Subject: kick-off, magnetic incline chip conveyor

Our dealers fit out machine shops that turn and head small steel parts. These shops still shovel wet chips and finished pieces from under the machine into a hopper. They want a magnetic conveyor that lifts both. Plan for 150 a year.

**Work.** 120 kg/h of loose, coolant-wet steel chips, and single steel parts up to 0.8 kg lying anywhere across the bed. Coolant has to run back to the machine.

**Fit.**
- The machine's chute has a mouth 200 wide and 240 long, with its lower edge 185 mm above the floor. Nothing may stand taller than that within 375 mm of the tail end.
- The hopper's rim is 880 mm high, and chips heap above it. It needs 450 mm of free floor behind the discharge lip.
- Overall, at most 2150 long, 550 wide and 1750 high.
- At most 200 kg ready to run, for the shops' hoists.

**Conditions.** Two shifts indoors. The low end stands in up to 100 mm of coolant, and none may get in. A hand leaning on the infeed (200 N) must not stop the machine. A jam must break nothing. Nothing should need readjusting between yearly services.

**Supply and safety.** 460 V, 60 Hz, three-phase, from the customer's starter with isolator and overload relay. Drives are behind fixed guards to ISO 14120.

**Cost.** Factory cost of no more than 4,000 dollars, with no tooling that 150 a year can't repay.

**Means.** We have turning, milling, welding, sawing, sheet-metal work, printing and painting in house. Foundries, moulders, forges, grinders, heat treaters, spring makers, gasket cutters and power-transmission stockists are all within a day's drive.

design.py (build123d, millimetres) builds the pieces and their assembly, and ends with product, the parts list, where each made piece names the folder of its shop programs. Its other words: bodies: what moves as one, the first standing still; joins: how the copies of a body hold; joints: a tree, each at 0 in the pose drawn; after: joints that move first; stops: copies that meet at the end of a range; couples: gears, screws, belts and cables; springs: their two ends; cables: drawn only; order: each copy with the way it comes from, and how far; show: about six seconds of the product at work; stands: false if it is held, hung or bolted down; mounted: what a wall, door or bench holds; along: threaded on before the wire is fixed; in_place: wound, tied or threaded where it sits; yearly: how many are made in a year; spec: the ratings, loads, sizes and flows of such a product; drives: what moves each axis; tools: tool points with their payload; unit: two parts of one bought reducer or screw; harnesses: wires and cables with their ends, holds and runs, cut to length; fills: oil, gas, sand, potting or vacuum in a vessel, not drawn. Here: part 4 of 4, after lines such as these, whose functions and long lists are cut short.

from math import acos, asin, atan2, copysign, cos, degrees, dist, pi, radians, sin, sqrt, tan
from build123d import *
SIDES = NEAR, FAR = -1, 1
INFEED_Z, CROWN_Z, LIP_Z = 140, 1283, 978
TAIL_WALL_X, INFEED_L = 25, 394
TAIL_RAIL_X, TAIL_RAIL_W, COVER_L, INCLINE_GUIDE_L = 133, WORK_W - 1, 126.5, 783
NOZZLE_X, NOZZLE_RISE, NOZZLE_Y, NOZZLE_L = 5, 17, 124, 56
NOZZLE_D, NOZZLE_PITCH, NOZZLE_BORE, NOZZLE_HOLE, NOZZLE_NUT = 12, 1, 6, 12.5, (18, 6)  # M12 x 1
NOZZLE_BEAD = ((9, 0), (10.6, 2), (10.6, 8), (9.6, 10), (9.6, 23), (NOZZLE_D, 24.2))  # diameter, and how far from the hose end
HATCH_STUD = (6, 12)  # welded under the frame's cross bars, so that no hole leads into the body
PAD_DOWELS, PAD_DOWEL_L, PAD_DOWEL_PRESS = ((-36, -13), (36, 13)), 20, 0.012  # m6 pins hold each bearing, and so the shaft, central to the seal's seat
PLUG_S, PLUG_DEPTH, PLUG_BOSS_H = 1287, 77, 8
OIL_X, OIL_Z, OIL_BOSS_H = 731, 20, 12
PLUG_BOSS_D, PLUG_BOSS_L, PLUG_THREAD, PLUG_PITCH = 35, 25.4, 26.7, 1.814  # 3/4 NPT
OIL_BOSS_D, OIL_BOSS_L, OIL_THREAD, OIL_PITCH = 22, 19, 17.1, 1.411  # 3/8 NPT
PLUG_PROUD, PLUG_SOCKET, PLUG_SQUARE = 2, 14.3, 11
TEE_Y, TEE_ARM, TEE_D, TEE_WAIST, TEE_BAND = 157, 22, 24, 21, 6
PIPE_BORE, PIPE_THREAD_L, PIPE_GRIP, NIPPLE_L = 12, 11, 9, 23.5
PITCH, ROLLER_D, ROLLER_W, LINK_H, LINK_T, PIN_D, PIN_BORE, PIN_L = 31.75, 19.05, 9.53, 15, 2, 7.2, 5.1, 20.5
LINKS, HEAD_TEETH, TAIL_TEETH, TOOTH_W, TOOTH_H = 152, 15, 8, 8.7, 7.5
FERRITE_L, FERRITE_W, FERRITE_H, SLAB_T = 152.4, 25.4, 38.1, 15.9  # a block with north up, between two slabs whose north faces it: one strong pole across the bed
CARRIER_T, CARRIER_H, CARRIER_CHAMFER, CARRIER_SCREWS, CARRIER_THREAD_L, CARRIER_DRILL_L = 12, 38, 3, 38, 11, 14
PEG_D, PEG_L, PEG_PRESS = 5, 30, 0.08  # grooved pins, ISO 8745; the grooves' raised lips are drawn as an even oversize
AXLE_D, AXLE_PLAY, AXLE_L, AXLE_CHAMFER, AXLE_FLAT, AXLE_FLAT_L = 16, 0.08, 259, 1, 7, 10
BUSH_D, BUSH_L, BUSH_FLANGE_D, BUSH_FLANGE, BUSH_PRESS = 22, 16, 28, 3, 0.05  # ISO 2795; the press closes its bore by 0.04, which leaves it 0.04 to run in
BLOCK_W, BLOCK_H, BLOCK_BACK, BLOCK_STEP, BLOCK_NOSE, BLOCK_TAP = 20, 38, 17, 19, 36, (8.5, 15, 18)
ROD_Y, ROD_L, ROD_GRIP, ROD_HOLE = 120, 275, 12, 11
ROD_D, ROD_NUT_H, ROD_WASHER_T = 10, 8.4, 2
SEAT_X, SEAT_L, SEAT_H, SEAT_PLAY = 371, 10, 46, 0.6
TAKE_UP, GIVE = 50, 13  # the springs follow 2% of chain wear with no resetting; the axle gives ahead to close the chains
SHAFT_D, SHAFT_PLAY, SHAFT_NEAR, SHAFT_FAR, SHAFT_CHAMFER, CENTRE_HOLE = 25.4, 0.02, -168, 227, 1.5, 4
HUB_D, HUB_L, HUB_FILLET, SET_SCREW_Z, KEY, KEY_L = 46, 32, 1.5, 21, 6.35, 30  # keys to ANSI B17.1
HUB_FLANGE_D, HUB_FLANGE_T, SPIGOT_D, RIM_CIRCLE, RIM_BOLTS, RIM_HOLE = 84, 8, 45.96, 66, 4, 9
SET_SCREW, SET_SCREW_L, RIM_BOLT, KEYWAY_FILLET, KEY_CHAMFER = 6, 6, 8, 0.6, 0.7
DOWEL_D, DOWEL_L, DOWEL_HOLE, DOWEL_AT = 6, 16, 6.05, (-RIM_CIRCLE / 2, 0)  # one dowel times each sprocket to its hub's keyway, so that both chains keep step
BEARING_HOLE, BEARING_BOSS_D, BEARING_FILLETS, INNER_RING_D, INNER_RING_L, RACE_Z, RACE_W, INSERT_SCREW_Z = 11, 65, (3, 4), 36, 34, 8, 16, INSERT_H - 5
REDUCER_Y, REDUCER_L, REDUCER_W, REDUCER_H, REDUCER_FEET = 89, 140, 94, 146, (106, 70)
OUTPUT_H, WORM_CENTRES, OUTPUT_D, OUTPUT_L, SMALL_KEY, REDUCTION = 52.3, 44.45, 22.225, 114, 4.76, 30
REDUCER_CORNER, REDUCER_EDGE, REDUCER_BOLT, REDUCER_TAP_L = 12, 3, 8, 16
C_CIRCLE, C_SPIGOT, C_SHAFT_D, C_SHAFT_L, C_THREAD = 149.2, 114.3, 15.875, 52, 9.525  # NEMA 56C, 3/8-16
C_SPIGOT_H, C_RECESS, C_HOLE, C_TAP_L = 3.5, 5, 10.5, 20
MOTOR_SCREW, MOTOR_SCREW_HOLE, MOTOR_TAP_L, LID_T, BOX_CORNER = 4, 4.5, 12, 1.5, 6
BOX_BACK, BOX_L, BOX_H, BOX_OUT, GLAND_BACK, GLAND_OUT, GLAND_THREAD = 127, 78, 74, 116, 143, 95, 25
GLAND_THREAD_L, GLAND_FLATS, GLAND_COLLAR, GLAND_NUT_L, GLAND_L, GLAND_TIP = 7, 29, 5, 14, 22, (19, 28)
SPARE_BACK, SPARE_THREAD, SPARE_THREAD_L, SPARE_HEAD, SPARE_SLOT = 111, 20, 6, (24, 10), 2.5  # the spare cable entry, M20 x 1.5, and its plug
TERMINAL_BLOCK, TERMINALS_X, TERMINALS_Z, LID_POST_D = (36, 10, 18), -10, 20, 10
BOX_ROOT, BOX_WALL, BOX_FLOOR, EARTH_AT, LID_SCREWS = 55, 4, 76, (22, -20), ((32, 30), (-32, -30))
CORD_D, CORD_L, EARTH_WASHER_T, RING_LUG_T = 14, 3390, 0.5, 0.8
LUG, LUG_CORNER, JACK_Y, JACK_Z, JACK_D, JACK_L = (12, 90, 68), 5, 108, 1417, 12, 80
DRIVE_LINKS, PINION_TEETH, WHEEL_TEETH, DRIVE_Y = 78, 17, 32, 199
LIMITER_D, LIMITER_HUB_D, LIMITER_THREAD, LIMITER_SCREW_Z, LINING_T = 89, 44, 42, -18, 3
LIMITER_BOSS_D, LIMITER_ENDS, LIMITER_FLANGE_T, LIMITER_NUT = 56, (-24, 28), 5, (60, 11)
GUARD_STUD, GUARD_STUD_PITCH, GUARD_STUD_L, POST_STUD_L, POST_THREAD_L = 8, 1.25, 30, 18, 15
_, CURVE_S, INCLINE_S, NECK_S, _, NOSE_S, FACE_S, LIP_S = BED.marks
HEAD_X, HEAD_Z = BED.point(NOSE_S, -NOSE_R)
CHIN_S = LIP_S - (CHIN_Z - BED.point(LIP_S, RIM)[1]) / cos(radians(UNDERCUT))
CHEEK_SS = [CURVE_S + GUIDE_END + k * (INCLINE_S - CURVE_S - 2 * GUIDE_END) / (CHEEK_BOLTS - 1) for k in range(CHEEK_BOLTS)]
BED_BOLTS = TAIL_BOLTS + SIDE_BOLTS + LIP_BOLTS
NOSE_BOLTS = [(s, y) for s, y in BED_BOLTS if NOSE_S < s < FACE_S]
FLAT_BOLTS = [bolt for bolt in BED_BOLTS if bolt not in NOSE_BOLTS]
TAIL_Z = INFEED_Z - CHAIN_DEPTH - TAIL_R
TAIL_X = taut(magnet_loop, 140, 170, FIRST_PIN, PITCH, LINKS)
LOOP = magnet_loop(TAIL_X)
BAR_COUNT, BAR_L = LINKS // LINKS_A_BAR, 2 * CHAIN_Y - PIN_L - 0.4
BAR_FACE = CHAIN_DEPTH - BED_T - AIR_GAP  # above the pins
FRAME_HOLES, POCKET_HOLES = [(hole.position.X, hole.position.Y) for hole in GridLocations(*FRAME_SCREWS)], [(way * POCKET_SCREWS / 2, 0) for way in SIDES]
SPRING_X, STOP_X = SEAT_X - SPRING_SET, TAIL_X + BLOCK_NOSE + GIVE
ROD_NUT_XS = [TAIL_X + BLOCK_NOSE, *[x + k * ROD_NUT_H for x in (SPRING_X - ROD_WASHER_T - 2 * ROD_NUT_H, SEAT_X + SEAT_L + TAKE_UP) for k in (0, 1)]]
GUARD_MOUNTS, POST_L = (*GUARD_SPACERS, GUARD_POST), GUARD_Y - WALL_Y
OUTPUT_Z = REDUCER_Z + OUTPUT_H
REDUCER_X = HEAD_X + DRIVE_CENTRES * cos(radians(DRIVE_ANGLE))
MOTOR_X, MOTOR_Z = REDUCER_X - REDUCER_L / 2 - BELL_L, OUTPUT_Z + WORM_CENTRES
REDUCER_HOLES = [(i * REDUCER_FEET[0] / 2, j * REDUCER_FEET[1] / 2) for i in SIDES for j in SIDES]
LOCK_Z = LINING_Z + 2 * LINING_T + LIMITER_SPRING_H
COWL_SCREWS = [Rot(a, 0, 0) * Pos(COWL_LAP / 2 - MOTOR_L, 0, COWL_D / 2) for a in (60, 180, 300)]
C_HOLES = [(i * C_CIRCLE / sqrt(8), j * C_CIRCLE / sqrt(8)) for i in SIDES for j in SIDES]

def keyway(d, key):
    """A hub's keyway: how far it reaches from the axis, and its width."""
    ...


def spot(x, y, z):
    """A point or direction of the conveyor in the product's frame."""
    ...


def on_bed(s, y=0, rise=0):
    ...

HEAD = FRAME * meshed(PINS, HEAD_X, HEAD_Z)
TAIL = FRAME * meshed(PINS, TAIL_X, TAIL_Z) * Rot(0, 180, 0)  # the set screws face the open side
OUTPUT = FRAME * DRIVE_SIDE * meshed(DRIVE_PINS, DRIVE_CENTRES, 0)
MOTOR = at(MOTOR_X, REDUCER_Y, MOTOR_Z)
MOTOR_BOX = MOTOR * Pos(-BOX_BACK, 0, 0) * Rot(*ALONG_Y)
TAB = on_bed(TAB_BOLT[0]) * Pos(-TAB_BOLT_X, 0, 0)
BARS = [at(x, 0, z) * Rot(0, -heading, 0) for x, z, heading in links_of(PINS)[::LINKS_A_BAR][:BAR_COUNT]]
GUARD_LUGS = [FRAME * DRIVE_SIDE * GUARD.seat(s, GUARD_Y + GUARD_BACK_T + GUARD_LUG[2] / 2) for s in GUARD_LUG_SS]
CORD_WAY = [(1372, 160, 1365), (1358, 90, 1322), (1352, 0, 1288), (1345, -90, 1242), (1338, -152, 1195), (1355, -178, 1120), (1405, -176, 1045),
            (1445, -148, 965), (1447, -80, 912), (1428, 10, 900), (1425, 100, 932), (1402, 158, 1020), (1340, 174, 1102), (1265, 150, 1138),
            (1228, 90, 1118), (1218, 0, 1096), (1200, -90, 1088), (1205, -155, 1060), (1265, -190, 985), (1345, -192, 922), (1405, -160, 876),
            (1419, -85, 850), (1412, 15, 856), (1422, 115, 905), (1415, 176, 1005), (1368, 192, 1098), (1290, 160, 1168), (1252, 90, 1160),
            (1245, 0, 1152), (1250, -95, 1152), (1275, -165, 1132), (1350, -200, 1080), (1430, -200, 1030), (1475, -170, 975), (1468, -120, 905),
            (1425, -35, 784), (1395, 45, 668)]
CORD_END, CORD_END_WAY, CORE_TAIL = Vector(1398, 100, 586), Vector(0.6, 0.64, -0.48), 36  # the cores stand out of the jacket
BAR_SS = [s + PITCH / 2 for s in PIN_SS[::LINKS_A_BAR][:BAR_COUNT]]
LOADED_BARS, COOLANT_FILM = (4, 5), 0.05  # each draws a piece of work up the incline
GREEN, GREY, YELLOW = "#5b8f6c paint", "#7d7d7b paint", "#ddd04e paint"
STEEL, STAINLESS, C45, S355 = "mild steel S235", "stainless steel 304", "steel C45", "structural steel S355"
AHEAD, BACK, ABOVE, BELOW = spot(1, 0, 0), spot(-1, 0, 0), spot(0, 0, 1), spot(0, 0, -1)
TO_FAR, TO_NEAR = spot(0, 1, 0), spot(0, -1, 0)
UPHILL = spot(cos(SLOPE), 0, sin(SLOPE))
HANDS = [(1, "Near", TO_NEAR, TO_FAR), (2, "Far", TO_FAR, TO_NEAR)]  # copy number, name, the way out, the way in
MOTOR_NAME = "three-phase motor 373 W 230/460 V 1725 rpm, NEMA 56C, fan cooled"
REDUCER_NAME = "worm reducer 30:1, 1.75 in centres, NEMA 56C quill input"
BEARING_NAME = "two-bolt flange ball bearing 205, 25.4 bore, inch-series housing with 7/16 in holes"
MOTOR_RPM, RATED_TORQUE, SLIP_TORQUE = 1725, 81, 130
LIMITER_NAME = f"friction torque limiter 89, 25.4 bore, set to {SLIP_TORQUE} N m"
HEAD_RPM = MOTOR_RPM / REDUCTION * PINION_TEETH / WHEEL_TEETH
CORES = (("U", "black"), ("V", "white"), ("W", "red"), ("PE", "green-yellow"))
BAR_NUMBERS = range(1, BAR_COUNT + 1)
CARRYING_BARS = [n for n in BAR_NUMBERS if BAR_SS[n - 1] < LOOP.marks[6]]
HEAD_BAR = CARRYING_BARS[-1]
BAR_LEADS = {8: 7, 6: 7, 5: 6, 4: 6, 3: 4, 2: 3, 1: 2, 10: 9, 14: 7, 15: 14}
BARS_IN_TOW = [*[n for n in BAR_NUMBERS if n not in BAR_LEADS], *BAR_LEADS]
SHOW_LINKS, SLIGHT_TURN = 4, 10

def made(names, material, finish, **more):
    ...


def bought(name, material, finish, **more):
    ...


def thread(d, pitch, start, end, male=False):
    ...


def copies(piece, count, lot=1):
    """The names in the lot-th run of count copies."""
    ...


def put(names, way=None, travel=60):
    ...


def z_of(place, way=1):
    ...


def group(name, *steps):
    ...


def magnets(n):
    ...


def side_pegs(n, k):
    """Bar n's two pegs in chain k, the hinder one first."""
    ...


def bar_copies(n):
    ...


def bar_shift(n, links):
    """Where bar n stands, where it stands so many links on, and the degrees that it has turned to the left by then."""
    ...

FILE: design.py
def bar_motion(n):
    """Bar n's joint, and how far it goes there for each link. A bar goes round without end, but a joint is one straight or arc: that of the loop
    on which the bar stands, from end to end, or, where the bar is about to leave a bend, an arc across the change. Out of a sharp turn that arc
    meets the chains again after the show's links, out of a slight one after a whole turn of the head shaft"""
    name, s = f"bar {n}", BAR_SS[n - 1]
    back, ahead = (min(way * (mark - s) for mark in LOOP.marks if way * (mark - s) > 0) / PITCH - 0.5 for way in SIDES)
    span = HEAD_TEETH if ahead <= SHOW_LINKS and abs(bar_shift(n, SHOW_LINKS)[2]) < SLIGHT_TURN else SHOW_LINKS
    links = (-int(back), int(ahead)) if ahead > SHOW_LINKS else (0, span)
    (x0, z0, a0), (x1, z1, _), turn = bar_shift(n, span)
    if abs(turn) < 1e-6:
        return slide(name, spot(x0, 0, z0), spot(cos(radians(a0)), 0, sin(radians(a0))), *[k * PITCH for k in links]), PITCH
    if n == HEAD_BAR:
        centre, a_link = spot(HEAD_X, 0, HEAD_Z), 360 / HEAD_TEETH
    else:
        aside = 0.5 / tan(radians(turn) / 2)
        centre, a_link = spot((x0 + x1) / 2 - aside * (z1 - z0), 0, (z0 + z1) / 2 + aside * (x1 - x0)), abs(turn) / span
    return {**hinge(name, centre, TO_NEAR if turn > 0 else TO_FAR), "range": [k * a_link for k in links]}, a_link


def chain_couples(n, k):
    """Chain k draws bar n by both pegs on that side, link for link with the bar that leads it, or with the head sprocket."""
    lead = BAR_LEADS.get(n)
    drive, by, a_link = (f"bar {lead}", side_pegs(lead, k)[lead < n], bar_motion(lead)[1]) if lead else ("head shaft", f"Head sprocket-{k}", 360 / HEAD_TEETH)
    return [{"follows": f"bar {n}", "drive": drive, "ratio": bar_motion(n)[1] / a_link, "between": [peg, by], "belt": f"Magnet chain-{k}"} for peg in side_pegs(n, k)]

def side_welds(n, hand):
    boot, incline, head = f"{hand} boot side-1", f"Incline side-{n}", f"Head side-{n}"
    rails = [f"Track web-{n}", f"{hand} keep rail-1", f"Carry rail-{n}", f"Return rail-{n}"]
    return [*[(boot, other) for other in (incline, *rails, f"Hold down rail-{n}", f"Boot flange-{n}", f"Pocket frame-{n}", "Boot floor-1", "Cross brace-1")],
            *[(incline, other) for other in (head, *rails, f"Boot flange-{n}", f"Incline flange-{n}", f"Plug boss-{n}", f"Saddle bar-{n}", "Incline back-1",
                                             "Cross brace-2", "Cross brace-3", "Cross brace-4", f"{hand} leg-1", f"{hand} brace-1")],
            *[(head, other) for other in (*rails, f"Head flange-{n}", f"Bearing pad-{n}", f"Saddle bar-{n}", "Hatch frame-1", "Lip flange-1", "Cross brace-5")],
            ("Tail flange-1", f"Boot flange-{n}"), (f"Boot flange-{n}", f"Incline flange-{n}"), (f"Incline flange-{n}", f"Head flange-{n}"),
            (f"Head flange-{n}", "Lip flange-1"),
            *[(f"{hand} leg-1", other) for other in (f"{hand} foot-1", f"{hand} brace-1", "Leg tie-1")],
            (f"{hand} cheek-1", f"Cheek foot-{n}")]


def side_steps(n, hand, out, inside):
    return group(f"{hand} side", put(f"{hand} boot side-1"), put(f"Incline side-{n}", out), put(f"Head side-{n}", out),
                 *[put(name, inside) for name in (f"Track web-{n}", f"Carry rail-{n}", f"{hand} keep rail-1", f"Return rail-{n}", f"Hold down rail-{n}")],
                 *[put(f"{part} flange-{n}", out) for part in ("Boot", "Incline", "Head")],
                 put([f"Pocket frame-{n}", f"Plug boss-{n}", f"Bearing pad-{n}"], out), put(f"Saddle bar-{n}", out))


def take_up_steps(n, hand, out, inside):
    """With its spring held back by the stop nuts, each take-up goes in and comes out through its window in one piece."""
    block_lock, lock, tension, hold_back, back_lock = copies("Rod nut", len(ROD_NUT_XS), n)
    return [group(f"{hand} block", put(f"Take up block-{n}"), put(f"Tail bush-{n}", inside)),
            group(f"{hand} take-up", put(f"Take up rod-{n}"), put(tension, BACK, 130), put(lock, BACK, 130), put(block_lock, BACK, 80), put(f"@{hand} block", BACK),
                  put(f"Rod washer-{n}", AHEAD, 240), put(f"Take up spring-{n}", AHEAD, 240), put(f"Spring seat-{n}", AHEAD, 105),
                  put(hold_back, AHEAD), put(back_lock, AHEAD)),
            put(f"@{hand} take-up", out)]


def path(place, *moves):
    """Straight moves given in a place's own axes."""
    return [list((place * Pos(*move)).position - place.position) for move in moves]


def bar_steps(n):
    """The carriers are pushed into the chains; the bar slides in between them and is screwed on from behind."""
    bar, carrying = BARS[n - 1], n in CARRYING_BARS
    away = [(-65 if n > 1 else 65, 0, 0), (0, 0, 120)] if carrying else [(65, 0, 0), (0, 0, -280)]
    return [*[step for k, side in enumerate(SIDES, 2 * n - 1) for step in (
                group(f"carrier {k}", put(f"Bar carrier-{k}"), put(copies("Bar peg", 2, k), spot(0, side, 0), 20)),
                {"put": [f"@carrier {k}"], "path": path(bar, (0, -side * (PEG_L + CARRIER_T), 0), *away)})],
            group(f"bar {n}", put(f"Bar back-{n}"), *[put(block, z_of(bar)) for block in magnets(n)], put(f"Bar jacket-{n}", TO_FAR, BAR_L)),
            {"put": [f"@bar {n}"], "path": path(bar, *away)},
            *[{"put": copies("Bar screw", 2, 2 * n - 1 + k), "path": path(bar, (0, 0, -13), (0, -side * 40, 0), *away)} for k, side in enumerate(SIDES)]]


def washer_steps(piece, bolts):
    """Each row is pushed into the gasket's holes, which hold it."""
    return [put([f"{piece}-{k}" for k, bolt in enumerate(bolts, 1) if bolt[0] == s], z_of(on_bed(s)), 10) for s in dict(bolts)]


def bolt_steps():
    """From the lower curve outward, side and side about."""
    steps = []
    for k, (s, y) in sorted(enumerate(BED_BOLTS, 1), key=lambda bolt: abs(bolt[1][0] - CHEEK_SS[2])):
        clear = (-30, 0, 0) if s < TAIL_WALL_X else (30, 0, 0) if s > CHIN_S else (0, copysign(70, y), 0)
        steps += [put(f"Bed screw-{k}", z_of(on_bed(s)), 25), {"put": [f"Bed nut-{k}"], "path": path(on_bed(s), (0, 0, -9.5), clear)}]
    return steps


def in_box(u, v, out):
    """A point in the motor's terminal box: ahead of and below its middle, and out from the motor's axis."""
    return list((MOTOR_BOX * Pos(u, v, out)).position)


def hinge(name, where, axis=TO_FAR, on="frame"):
    return {"name": name, "type": "hinge", "on": on, "moves": name, "at": where, "axis": axis}


def slide(name, where, axis, low, high):
    return {**hinge(name, where, axis), "type": "slide", "range": [low, high]}


product = {
    "name": "Magnetic incline chip conveyor",
    "yearly": 150,
    "pieces": {
        **made("Near boot side, Far boot side, Boot floor, Boot flange, Tail flange, Pocket, Pocket frame, Pocket lid, Near foot, Far foot", STEEL, GREY),
        **made("Incline side, Head side, Incline back, Incline flange, Head flange, Lip flange, Hatch frame, Bearing pad, Saddle bar", STEEL, GREEN),
        **made("Near leg, Far leg, Near brace, Far brace, Leg tie, Shim plate, Jack lug, Jack gusset, Guard back, Guard lug, Guard spacer", STEEL, GREEN),
        **made("Shaft collar, Output collar, Bearing cap", STEEL, GREEN),
        **made("Guard post", STEEL, GREEN, threads=[
            thread(GUARD_STUD, GUARD_STUD_PITCH, (0, 0, POST_L + POST_STUD_L), (0, 0, POST_L + POST_STUD_L - POST_THREAD_L), True)]),
        **made("Saddle", STAINLESS, GREEN),  # not magnetic, so that it draws no chips
        **made("Guard rim, Guard face", STEEL, YELLOW),
        **made("Near keep rail, Far keep rail, Carry rail, Return rail, Hold down rail", S355, "steel"),  # oiled rollers press on them with under 200 MPa
        **made("Track web, Cross brace, Bar back, Spring seat", STEEL, "steel"),
        **made("Take up block", STEEL, "steel", threads=[thread(ROD_D, 1.5, (BLOCK_NOSE, 0, 0), (BLOCK_NOSE - BLOCK_TAP[1], 0, 0))]),
        **made("Lower bed, Upper bed, Tail cover, Infeed guide, Incline guide, Cheek foot, Near cheek, Far cheek", STAINLESS, "stainless steel"),
        **made("Hatch, Bar carrier, Bar jacket, Nozzle tab", STAINLESS, "stainless steel"),
        **made("Nozzle", STAINLESS, "stainless steel", threads=[thread(NOZZLE_D, NOZZLE_PITCH, (0, 0, NOZZLE_L - NOZZLE_BEAD[-1][1]), (0, 0, 0), True)]),
        **made("Side gasket, Tail gasket, Lip gasket, Hatch gasket", "foam", "black rubber"),  # closed-cell neoprene, which bears oil and coolant
        **made("Pocket gasket", "cork", "cork"),  # bonded with nitrile rubber, as for oil pans
        **made("Head shaft, Tail axle, Head sprocket, Head hub, Tail sprocket", C45, "steel"),
        **made("Take up spring", "spring steel", "steel"),
        **made("Name plate", "aluminium 5052-H32", "aluminium"),
        "Magnet chain": bought(f"hollow-pin roller chain C2052HP, {LINKS} links", "steel", "blackened steel", grams=6120),
        "Drive chain": bought(f"roller chain ANSI 40, {DRIVE_LINKS} links", "steel", "blackened steel", grams=625),
        "Drive pinion": bought(f"stock sprocket ANSI 40B{PINION_TEETH}, hardened teeth, finished bore {OUTPUT_D} with keyway", "steel", "blackened steel", threads=[
            thread(SET_SCREW, 1, (HUB_D / 2, 0, SET_SCREW_Z), (keyway(OUTPUT_D, SMALL_KEY)[0], 0, SET_SCREW_Z))]),
        "Drive sprocket": bought(f"stock plate sprocket ANSI 40A{WHEEL_TEETH}, ground faces, bore {LIMITER_HUB_D}", "steel", "steel"),  # as sold for the limiter
        "Ferrite block": bought(f"ferrite magnet grade 8, {FERRITE_L} x {FERRITE_W} x {FERRITE_H}, magnetised through the {FERRITE_H}", "ferrite magnet", "dark grey paint", grams=723),
        "Ferrite slab": bought(f"ferrite magnet grade 8, {FERRITE_L} x {FERRITE_H} x {SLAB_T}, magnetised through the {SLAB_T}", "ferrite magnet", "dark grey paint", grams=452),
        "Tail bush": bought(f"flanged oil-filled bronze bush ISO 2795, {AXLE_D} x {BUSH_D} x {BUSH_L}", "sintered bronze", "bronze"),
        "Shaft seal": bought("lip seal 25.4 x 38.1 x 6.35", "rubber NBR", "black rubber"),
        "Bearing housing": bought(BEARING_NAME, "cast iron", "#52788c paint", grams=440),
        "Bearing insert": bought(BEARING_NAME, "steel", "steel", grams=190, threads=[
            thread(SET_SCREW, 1, (INNER_RING_D / 2, 0, INSERT_SCREW_Z), (SHAFT_D / 2, 0, INSERT_SCREW_Z))]),
        "Reducer case": bought(REDUCER_NAME, "cast iron", GREEN, grams=9800, threads=[
            thread(REDUCER_BOLT, 1.25, (x, y, 0), (x, y, REDUCER_TAP_L)) for x, y in REDUCER_HOLES]),
        "Reducer worm": bought(REDUCER_NAME, "steel", "steel", grams=700),
        "Reducer output": bought(REDUCER_NAME, "steel", "steel", grams=1000),
        "Motor case": bought(MOTOR_NAME, "steel", "#87998a paint", grams=6600, threads=[
            *[thread(C_THREAD, 1.588, (0, y, z), (-C_TAP_L, y, z)) for y, z in C_HOLES],
            *[thread(MOTOR_SCREW, 0.7, (place * Pos(0, 0, -4)).position, (place * Pos(0, 0, -MOTOR_TAP_L)).position) for place in COWL_SCREWS],
            *[thread(MOTOR_SCREW, 0.7, (u - BOX_BACK, y, -v), (u - BOX_BACK, y - MOTOR_TAP_L, -v))
              for u, v, y in (*[(*uv, BOX_OUT) for uv in LID_SCREWS], (*EARTH_AT, BOX_FLOOR))],
            *[thread(d, 1.5, (-back, GLAND_OUT, -BOX_H / 2), (-back, GLAND_OUT, BOX_WALL - BOX_H / 2))
              for d, back in ((GLAND_THREAD, GLAND_BACK), (SPARE_THREAD, SPARE_BACK))]]),
        "Motor rotor": bought(MOTOR_NAME, "steel", "black plastic", grams=3000),
        "Motor cowl": bought(MOTOR_NAME, "steel", "#87a58c paint", grams=300),
        "Motor lid": bought(MOTOR_NAME, "steel", GREEN, grams=65),
        "Cord gland": bought("cable gland M25 for 14 mm cord", "aluminium", "aluminium", threads=[thread(GLAND_THREAD, 1.5, (0, 0, 0), (0, 0, -GLAND_THREAD_L), True)]),
        "Blanking plug": bought("blanking plug M20 x 1.5", "PA6", "#e0b40a plastic", threads=[thread(SPARE_THREAD, 1.5, (0, 0, 0), (0, 0, -SPARE_THREAD_L), True)]),
        "Limiter hub": bought(LIMITER_NAME, "steel", "blackened steel", threads=[
            thread(LIMITER_THREAD, 1.5, (0, 0, LIMITER_ENDS[1]), (0, 0, LOCK_Z - 1), True),
            thread(SET_SCREW, 1, (-LIMITER_BOSS_D / 2, 0, LIMITER_SCREW_Z), (-SHAFT_D / 2, 0, LIMITER_SCREW_Z))]),
        "Limiter lining": bought(LIMITER_NAME, "phenolic laminate", "#5a4632 plastic"),
        **dict.fromkeys(("Limiter plate", "Limiter washer"), bought(LIMITER_NAME, "steel", "zinc steel")),
        "Limiter spring": bought(LIMITER_NAME, "spring steel", "blackened steel"),
        "Limiter nut": bought(LIMITER_NAME, "steel", "zinc steel", threads=[thread(LIMITER_THREAD, 1.5, (0, 0, 0), (0, 0, 11))]),
        "Plug boss": bought("weld-in half coupling 3/4 NPT, ASME B16.11 class 3000", "steel", GREEN, threads=[
            thread(PLUG_THREAD, PLUG_PITCH, (0, 0, PLUG_BOSS_H), (0, 0, PLUG_BOSS_H - PLUG_BOSS_L))]),
        "Oil boss": bought("weld-in half coupling 3/8 NPT, ASME B16.11 class 3000", "steel", GREY, threads=[
            thread(OIL_THREAD, OIL_PITCH, (0, 0, OIL_BOSS_H), (0, 0, OIL_BOSS_H - OIL_BOSS_L))]),
        "Oil nipple": bought("close nipple 3/8 NPT", "steel", "steel", threads=[
            thread(OIL_THREAD, OIL_PITCH, (0, 0, z0), (0, 0, z1), True) for z0, z1 in ((PIPE_THREAD_L, 0), (NIPPLE_L - PIPE_THREAD_L, NIPPLE_L))]),
        "Oil tee": bought("pipe tee 3/8 NPT", "brass", "brass", threads=[
            thread(OIL_THREAD, OIL_PITCH, way * TEE_ARM, way * (TEE_ARM - PIPE_THREAD_L)) for way in (Vector(0, 0, 1), Vector(0, 0, -1), Vector(1, 0, 0))]),
        "Oil plug": bought("square-head pipe plug 3/8 NPT", "steel", "zinc steel", threads=[thread(OIL_THREAD, OIL_PITCH, (0, 0, PLUG_PROUD), (0, 0, -PIPE_GRIP), True)]),
        "Side plug": bought("hexagon-socket pipe plug 3/4 NPT", "steel", "blackened steel", threads=[thread(PLUG_THREAD, PLUG_PITCH, (0, 0, PLUG_PROUD), (0, 0, -PIPE_GRIP), True)]),
        "Motor bolt": bought("hexagon bolt 3/8-16 x 7/8", "steel", GREEN, threads=[thread(C_THREAD, 1.588, (0, 0, 0), (0, 0, -22.2), True)]),
        "Earth lock washer": bought("serrated lock washer DIN 6798 M4", "spring steel", "zinc steel"),
        "Guard lock washer": bought("serrated lock washer DIN 6798 M6", "spring steel", "zinc steel"),
        **dict.fromkeys(("Bonding washer", "Bearing washer"), bought("serrated lock washer DIN 6798 M10", "spring steel", "zinc steel")),
        "Guard washer": bought("hardened clamping washer DIN 6340, 8.4 x 23 x 4", "steel", "blackened steel"),
        "Nose washer": bought("plain washer 6.4 x 12 x 1.6", "steel", "zinc steel"),
        **{name: bought(f"weld stud ISO 13918 PT M{d} x {length}", material, finish, threads=[thread(d, pitch, (0, 0, length), (0, 0, 2), True)])
           for name, (d, length), pitch, material, finish in (("Hatch stud", HATCH_STUD, 1, "steel", "steel"),
                                                              ("Guard stud", (GUARD_STUD, GUARD_STUD_L), GUARD_STUD_PITCH, STAINLESS, "stainless steel"))},
        "Bar peg": bought(f"grooved pin ISO 8745, {PEG_D} x {PEG_L}", "steel", "steel"),
        "Timing dowel": bought(f"grooved pin ISO 8745, {DOWEL_D} x {DOWEL_L}", "steel", "steel"),
        "Reducer washer": bought("serrated contact washer NF E 25-511 M8", "spring steel", "zinc steel"),
        "Circlip": bought("crescent circlip 5103-100, fitted radially, for a 25.4 shaft", "spring steel", "blackened steel", flexible=True),
        "Shaft key": bought("square key 6.35 x 30", "steel", "steel"),
        "Small key": bought("square key 4.76 x 30", "steel", "steel"),
        "Workpiece": bought("eye bolt with nut, as a sample of the work", "steel", "zinc steel", prop=True),
        "Jack screw": {"bought": f"ISO4017 M{JACK_D}x{JACK_L}", "finish": "blackened steel"},
        **dict.fromkeys(("Bed screw", "Pocket screw"), {"bought": "ISO7380 M6x16", "finish": "stainless steel"}),
        "Frame screw": {"bought": "ISO7380 M5x10", "finish": "stainless steel"},
        "Pocket washer": bought("thick washer DIN 7349, 6.4 x 17 x 3", STAINLESS, "stainless steel"),
        **{name: {"bought": size} for names, size in {
            "Bar screw": "ISO4017 M5x12", "Cowl screw, Lid screw, Earth screw": "ISO7380 M4x10",
            "Bearing dowel": f"ISO2338 {DOWEL_D}x{PAD_DOWEL_L}", "Axle screw, Hub screw, Insert screw, Bearing cap screw": "ISO4026 M6x6",
            "Hatch bolt": "ISO4017 M6x20", "Guard bolt": "ISO4017 M6x20", "Reducer bolt": "ISO4017 M8x25", "Rim bolt": "ISO4017 M8x20",
            "Bearing bolt, Saddle bolt": "ISO4017 M10x25", "Take up rod": f"ROD M10x{ROD_L}",
            "Bed nut, Hatch nut, Guard stop nut": "ISO4032 M6", "Rod nut": "ISO4032 M10", "M12 nut": "ISO4032 M12", "Nozzle nut": "ISO4035 M12x1",
            "Guard nut": "ISO7040 M8", "Gasket washer, Hatch washer": "ISO7089 M6", "Stud washer": "ISO7089 M8",
            "Rod washer": "ISO7089 M10"}.items() for name in names.split(", ")},
    },
    "bodies": {
        "frame": ["Boot floor-1"],
        # The drive sprocket turns with its shaft until the limiter slips
        "head shaft": ["Head shaft-1", *copies("Head sprocket", 2), *copies("Head hub", 2), *copies("Rim bolt", 2 * RIM_BOLTS), *copies("Circlip", 4),
                       *copies("Timing dowel", 2), *copies("Shaft key", 3), *copies("Hub screw", 2), "Hub screw-4", *copies("Bearing insert", 2), *copies("Insert screw", 2),
                       "Drive sprocket-1", "Limiter hub-1", *copies("Limiter lining", 2), "Limiter plate-1", "Limiter spring-1", "Limiter washer-1", "Limiter nut-1"],
        "reducer output": ["Reducer output-1", "Drive pinion-1", "Small key-2", "Hub screw-3"],
        "motor": ["Motor rotor-1", "Small key-1", "Reducer worm-1"],
        "take-up": [*copies("Take up block", 2), *copies("Tail bush", 2), *copies("Take up rod", 2), *copies("Rod nut", 2 * len(ROD_NUT_XS)), *copies("Rod washer", 2)],
        "tail axle": ["Tail axle-1", *copies("Tail sprocket", 2), *copies("Axle screw", 2)],
        **{f"bar {n}": bar_copies(n) for n in BAR_NUMBERS},  # the work slides on the bed, a little behind its bar
    },
    "joins": [
        # MIG on the carbon steel, TIG on the stainless (309L rod where the two meet), and a stud gun; the body's seams are unbroken, and tested for leaks
        *[[a, b, "weld"] for n, hand, *_ in HANDS for a, b in side_welds(n, hand)],
        *[[a, b, "weld"] for a, b in (
            ("Boot floor-1", "Incline back-1"), ("Boot floor-1", "Tail flange-1"), ("Incline back-1", "Hatch frame-1"), ("Lip flange-1", "Hatch frame-1"),
            ("Oil boss-1", "Near boot side-1"), ("Guard post-1", "Head side-2"), ("Shaft collar-1", "Guard back-1"), ("Output collar-1", "Guard back-1"),
            ("Lower bed-1", "Upper bed-1"), ("Jack lug-1", "Saddle-1"), ("Jack gusset-1", "Saddle-1"), ("Jack gusset-1", "Jack lug-1"), ("Guard rim-1", "Guard face-1"))],
        *[[copy, base, "weld"] for piece, count, base in (("Guard lug", 3, "Guard back-1"), ("Guard stud", 2, "Saddle-1"), ("Hatch stud", 4, "Hatch frame-1"))
          for copy in copies(piece, count)],
        *[[strip, f"{end} gasket-1", "glue"] for strip in copies("Side gasket", 2) for end in ("Tail", "Lip")],
        *[[block, f"Bar {part}-{n}", "glue"] for n in BAR_NUMBERS for block in magnets(n) for part in ("back", "jacket")],
        *[[f"{inner}-{n}", f"{outer}-{n}", "press"] for n in (1, 2)
          for inner, outer in (("Tail bush", "Take up block"), ("Shaft seal", "Bearing pad"), ("Timing dowel", "Head hub"))],
        *[[dowel, f"Bearing pad-{n}", "press"] for n in (1, 2) for dowel in copies("Bearing dowel", 2, n)],
        *[[peg, f"Bar carrier-{k}", "press"] for k in range(1, 2 * BAR_COUNT + 1) for peg in copies("Bar peg", 2, k)],
        *[[clip, "Head shaft-1", "snap"] for clip in copies("Circlip", 4)],
        ["Name plate-1", "Incline side-2", "glue"],
        *[[f"Workpiece-{k}", f"Ferrite block-{n}", "magnet"] for k, n in enumerate(LOADED_BARS, 1)],  # the whole bar pulls, through the bed
    ],
    "joints": [
        hinge("head shaft", spot(HEAD_X, 0, HEAD_Z)),
        hinge("reducer output", spot(REDUCER_X, REDUCER_Y, OUTPUT_Z)),
        hinge("motor", spot(MOTOR_X, REDUCER_Y, MOTOR_Z), AHEAD),
        slide("take-up", spot(TAIL_X, 0, TAIL_Z), BACK, -GIVE, TAKE_UP),
        hinge("tail axle", spot(TAIL_X, 0, TAIL_Z), on="take-up"),
        *[bar_motion(n)[0] for n in BAR_NUMBERS],
    ],
    "stops": [{"joint": "take-up", "at": TAKE_UP, "between": ["Rod nut-4", "Spring seat-1"]},
              {"joint": "take-up", "at": -GIVE, "between": ["Take up block-1", "Pocket frame-1"]}],
    "couples": [
        {"follows": "reducer output", "drive": "head shaft", "ratio": WHEEL_TEETH / PINION_TEETH, "between": ["Drive pinion-1", "Drive sprocket-1"], "belt": "Drive chain-1"},
        {"follows": "motor", "drive": "reducer output", "ratio": REDUCTION, "between": ["Reducer worm-1", "Reducer output-1"], "unit": True},
        *[{"follows": "tail axle", "drive": "head shaft", "ratio": HEAD_TEETH / TAIL_TEETH,
           "between": [f"Tail sprocket-{k}", f"Head sprocket-{k}"], "belt": f"Magnet chain-{k}"} for k in (1, 2)],
        *[couple for n in BARS_IN_TOW for k in (1, 2) for couple in chain_couples(n, k)],
    ],
    "springs": [{"copy": f"Take up spring-{n}", "from": ["take-up", spot(SPRING_X, side * ROD_Y, TAIL_Z)], "to": ["frame", spot(SEAT_X, side * ROD_Y, TAIL_Z)]}
                for n, side in zip((1, 2), SIDES)],
    # 2.07 N m through the worm at 72% and the chain at 97% gives the rated torque. The limiter slips at 1.6 times that: it spares the chains
    # the motor's stalling torque, and a jam still overloads the motor, so that the starter's relay trips before the linings are hot.
    "drives": [{"joint": "head shaft", "by": ["Motor case-1", "Motor rotor-1"], "rated": RATED_TORQUE, "peak": SLIP_TORQUE, "speed": round(6 * HEAD_RPM), "brake": False}],
    # A bar takes 1 kg of solid work up the incline, at a friction of 0.2; of loose chips, whose heap stands out of the field, about a third of that.
    "tools": [{"on": f"Bar jacket-{n}", "at": list((BARS[n - 1] * Pos(0, 0, BAR_FACE)).position), "payload_kg": 1} for n in CARRYING_BARS],
    "order": [
        # The welded body and its stand
        *[side_steps(*hand) for hand in HANDS],
        put("Boot floor-1"), put("@Near side", TO_NEAR), put("Incline back-1", TO_FAR), put(copies("Cross brace", 5), TO_FAR), put("@Far side", TO_FAR),
        put("Tail flange-1", BACK), put("Hatch frame-1", BELOW), put(copies("Hatch stud", 4), BELOW), put("Lip flange-1", BELOW),
        put("Oil boss-1", TO_NEAR), put("Guard post-1", TO_FAR),
        *[step for _, hand, out, _ in HANDS for step in (
            group(f"{hand} leg", put(f"{hand} foot-1"), put(f"{hand} leg-1", ABOVE)), put(f"@{hand} leg", out), put(f"{hand} brace-1", out))],
        put("Leg tie-1", AHEAD),
        # Both halves of the bed are clamped on the body, trimmed to meet and tacked; the flanges are drilled through them, and the body is painted.
        # Every screw inside the body, the lids' screws, the rods' ends and all set screws go in with thread locker.
        # Tail: the axle goes in through a window; its sprockets are set central, which leaves the blocks their end play under the lids
        *[{"put": [f"Tail sprocket-{n}"], "path": [[60 * v for v in inside], spot(0, 0, 130)]} for n, _, _, inside in HANDS],
        put("Tail axle-1", TO_FAR, 280), put(copies("Axle screw", 2), list(TAIL.x_axis.direction), 15),
        *[step for hand in HANDS for step in take_up_steps(*hand)],
        # Head
        *[step for n, hand, out, inside in HANDS for step in (
            group(f"{hand} sprocket", put(f"Head hub-{n}"), put(f"Timing dowel-{n}", inside), put(f"Head sprocket-{n}", out), put(copies("Rim bolt", RIM_BOLTS, n), out)),
            put(f"@{hand} sprocket", AHEAD, 200))],
        put("Head shaft-1", TO_FAR, 320),
        *[{"put": [f"Shaft key-{n}"], "path": [[(KEY_L + 3) * v for v in inside], list(HEAD.x_axis.direction * 30)]} for n, _, _, inside in HANDS],
        put(copies("Circlip", 4), list(HEAD.x_axis.direction), 40), put(copies("Hub screw", 2), list(HEAD.x_axis.direction), 15),
        *[step for n, _, out, _ in HANDS for step in (
            put(copies("Bearing dowel", 2, n), out), put(f"Shaft seal-{n}", out, 120), put([f"Bearing housing-{n}", f"Bearing insert-{n}"], out, 120),
            put(copies("Bearing washer", 2, n), out, 30), put(copies("Bearing bolt", 2, n), out, 30))],
        put(copies("Insert screw", 2), list(HEAD.x_axis.direction), 10),
        put("Bearing cap-1", TO_NEAR), put("Bearing cap screw-1", BELOW, 15), put("Bearing cap screw-2", ABOVE, 15),
        # Chains and bars
        {"put": copies("Magnet chain", 2), "in_place": "threaded"},
        *[step for n in reversed(BAR_NUMBERS) for step in bar_steps(n)],
        # Bed, guides, hatch, pockets and plugs
        put(copies("Side gasket", 2), ABOVE), put("Tail gasket-1", ABOVE), put("Lip gasket-1", AHEAD),
        *washer_steps("Gasket washer", FLAT_BOLTS), *washer_steps("Nose washer", NOSE_BOLTS),
        group("bed", put("Lower bed-1"), put("Upper bed-1", UPHILL)), put("@bed", TO_NEAR, 320),
        put("Tail cover-1", ABOVE), put(copies("Infeed guide", 2), ABOVE),
        *[step for n, hand, out, _ in HANDS for step in (group(f"{hand} cheek", put(f"{hand} cheek-1"), put(f"Cheek foot-{n}", out)), put(f"@{hand} cheek", out))],
        put(copies("Incline guide", 2), z_of(on_bed(NECK_S))), put("Nozzle tab-1", z_of(TAB)), *bolt_steps(),
        group("nozzle", put("Nozzle-1"), put("Nozzle nut-2", TO_FAR)), put("@nozzle", TO_FAR), put("Nozzle nut-1", TO_NEAR),
        put("Hatch gasket-1", BELOW), put(copies("Hatch washer", 4) + copies("Stud washer", 4), BELOW), put("Hatch-1", BELOW),
        put(copies("Hatch bolt", 4), ABOVE, 25), put(copies("Hatch nut", 8), BELOW, 20),
        *[step for n, hand, out, _ in HANDS for step in (
            put(f"Pocket gasket-{n}", out), put(f"Pocket lid-{n}", out), put(copies("Frame screw", len(FRAME_HOLES), n), out),
            put(copies("Pocket washer", 2, n), out), put(f"Pocket-{n}", out), put(copies("Pocket screw", 2, n), out))],
        *[put(f"Side plug-{n}", out) for n, _, out, _ in HANDS], put("Name plate-1", TO_FAR),
        put("Oil nipple-1", TO_NEAR), put("Oil tee-1", TO_NEAR), put("Oil plug-1", TO_NEAR), put("Oil plug-2", ABOVE),
        # Drive
        group("saddle", put("Saddle-1"), put("Jack lug-1", AHEAD), put("Jack gusset-1", TO_FAR), put(copies("Guard stud", 2), TO_FAR), put("Shim plate-1", ABOVE),
              put(["Reducer case-1", "Reducer worm-1", "Reducer output-1"], ABOVE, 80), put(copies("Reducer washer", 4), BELOW), put(copies("Reducer bolt", 4), BELOW)),
        put("@saddle", ABOVE, 200), *[put(copies(piece, 2, n), out) for n, _, out, _ in HANDS for piece in ("Bonding washer", "Saddle bolt")],
        group("jack", put("Jack screw-1"), put("M12 nut-1", BACK)), put("@jack", AHEAD),
        group("motor", put(["Motor case-1", "Motor rotor-1", "Motor cowl-1"]),
              *[put(f"Cowl screw-{k + 1}", z_of(MOTOR * place), 15) for k, place in enumerate(COWL_SCREWS)], put("Small key-1", BELOW, 15)),
        put("@motor", BACK),
        *[{"put": [name], "path": [spot(23, 0, 0), spot(0, copysign(60, y), 0)]}
          for (_, y), *names in zip(C_HOLES, copies("Bonding washer", 4, 2), copies("Motor bolt", 4)) for name in names],
        # The cover's bolts get their stop nuts, with thread locker, and stay slack until the cover has slid in under their heads
        put(copies("Guard spacer", 2), TO_FAR),
        group("guard back", put("Guard back-1"), put(copies("Guard lug", 3), TO_FAR), put(["Shaft collar-1", "Output collar-1"], TO_NEAR),
              *[put(f"Guard {piece}-{k}", z_of(lug, way), 25) for k, lug in enumerate(GUARD_LUGS, 1)
                for piece, way in (("lock washer", 1), ("bolt", 1), ("stop nut", -1))]),
        put("@guard back", TO_FAR),
        put(copies("Guard washer", 3), TO_FAR), put(copies("Guard nut", 3), TO_FAR),
        put("Small key-2", TO_FAR), put("Drive pinion-1", TO_FAR), put("Hub screw-3", list(OUTPUT.x_axis.direction), 15),
        group("limiter", *[put(name, TO_FAR) for name in ("Limiter hub-1", "Limiter lining-1", "Drive sprocket-1", "Limiter lining-2", "Limiter plate-1",
                                                          "Limiter spring-1", "Limiter washer-1", "Limiter nut-1")]),
        put("Shaft key-3", list(HEAD.x_axis.direction)), put("@limiter", TO_FAR), put("Hub screw-4", list(-HEAD.x_axis.direction), 20),
        {"put": ["Drive chain-1"], "in_place": "opened"},
        group("guard", put("Guard rim-1"), put("Guard face-1", TO_FAR)), put("@guard", TO_FAR, 80),
        put(["Cord gland-1", "Blanking plug-1"], BELOW, 15), put("Earth lock washer-1", TO_FAR), put("Earth screw-1", TO_FAR),
        put("Motor lid-1", TO_FAR), put(copies("Lid screw", 2), TO_FAR),
        *[put(f"Workpiece-{k}", z_of(BARS[n - 1]), 40) for k, n in enumerate(LOADED_BARS, 1)],
    ],
    # Supply: 230/460 V three-phase, 2.0/1.0 A, from an outside starter with isolator, stop button and a class 10 overload relay set to that current.
    # The motor is the only load. Its cord is stowed twice round the neck, and is unwound and led to the starter before use.
    "harnesses": [{
        "name": "Motor cord", "after": "Earth screw-1",
        "ends": {"motor": {"on": "Motor case-1", "by": "ferrule", "at": in_box(TERMINALS_X, -TERMINALS_Z, GLAND_OUT - 8), "out": BELOW, "row": AHEAD, "pitch": 10},
                 "earth": {"on": "Earth screw-1", "by": "ring M4", "at": in_box(*EARTH_AT, BOX_FLOOR + EARTH_WASHER_T), "out": BELOW, "row": TO_FAR},
                 "jacket": {"by": "strip", "at": in_box(BOX_BACK - GLAND_BACK, BOX_H / 2 - 16, GLAND_OUT), "along": BELOW},
                 "cut": {"by": "strip", "at": spot(*CORD_END), "along": spot(*CORD_END_WAY)},
                 "starter": {"by": "open", "at": spot(*CORD_END + CORD_END_WAY * CORE_TAIL), "out": spot(*-CORD_END_WAY), "row": AHEAD, "pitch": 8}},
        "holds": {"gland": {"by": "Cord gland-1", "at": in_box(BOX_BACK - GLAND_BACK, BOX_H / 2 + 18, GLAND_OUT), "along": BELOW}},
        "runs": [["motor", 39, "jacket"], ["earth", 57, "jacket"], ["jacket", 34, "gland", CORD_L, *[spot(*point) for point in CORD_WAY], "cut"],
                 ["cut", CORE_TAIL + 1, "starter"]],
        "wires": [*[[net, f"motor.{k}", f"jacket.{k}", f"1.5 mm2 {colour}", 2] for k, (net, colour) in enumerate(CORES[:3], 1)],
                  ["PE", "earth.1", "jacket.4", "1.5 mm2 green-yellow"],
                  *[[net, f"cut.{k}", f"starter.{k}", f"1.5 mm2 {colour}", 2 * (net != "PE")] for k, (net, colour) in enumerate(CORES, 1)]],
        "cables": [{"kind": "4x1.5 black rubber cable 600 V", "d": CORD_D, "from": "jacket", "to": "cut",
                    "cores": [[net, str(k), str(k), colour, 2 * (net != "PE")] for k, (net, colour) in enumerate(CORES, 1)]}]}],
    "show": [{"move": {"head shaft": 360 * SHOW_LINKS / HEAD_TEETH}, "seconds": 6, "steady": True}],
    "stands": False, "mounted": ["Near foot-1", "Far foot-1"],  # each foot is anchored through its hole; the boot lies on the floor
    "fills": [{"in": "Boot floor-1", "of": "mineral oil", "litres": 5}],
    "spec": {
        "size": [1927, 455, 1549], "volts": 460, "watts": 373,
        "grams": 185000,  # an estimate, with the oil in the boot
        "mates": [["Motor rotor-1", "NEMA 56C motor", spot(MOTOR_X, REDUCER_Y, MOTOR_Z), BACK], ["Reducer case-1", "NEMA 56C input"], ["Oil boss-1", "NPT 3/8"], ["Plug boss-1", "NPT 3/4"]],
        "work": [{"drive": "head shaft", "by": "motor", "out": "bar 4", "travel": HEAD_TEETH * PITCH, "newtons": 600, "rated": 1000 * RATED_TORQUE}],
        "loads": [{"joint": "head shaft", "newton_metres": SLIP_TORQUE},
                  {"on": "Lower bed-1", "newtons": 200, "way": BELOW, "at": spot((TAIL_RAIL_X + CURVE_S) / 2, 0, INFEED_Z)}],
    },
}
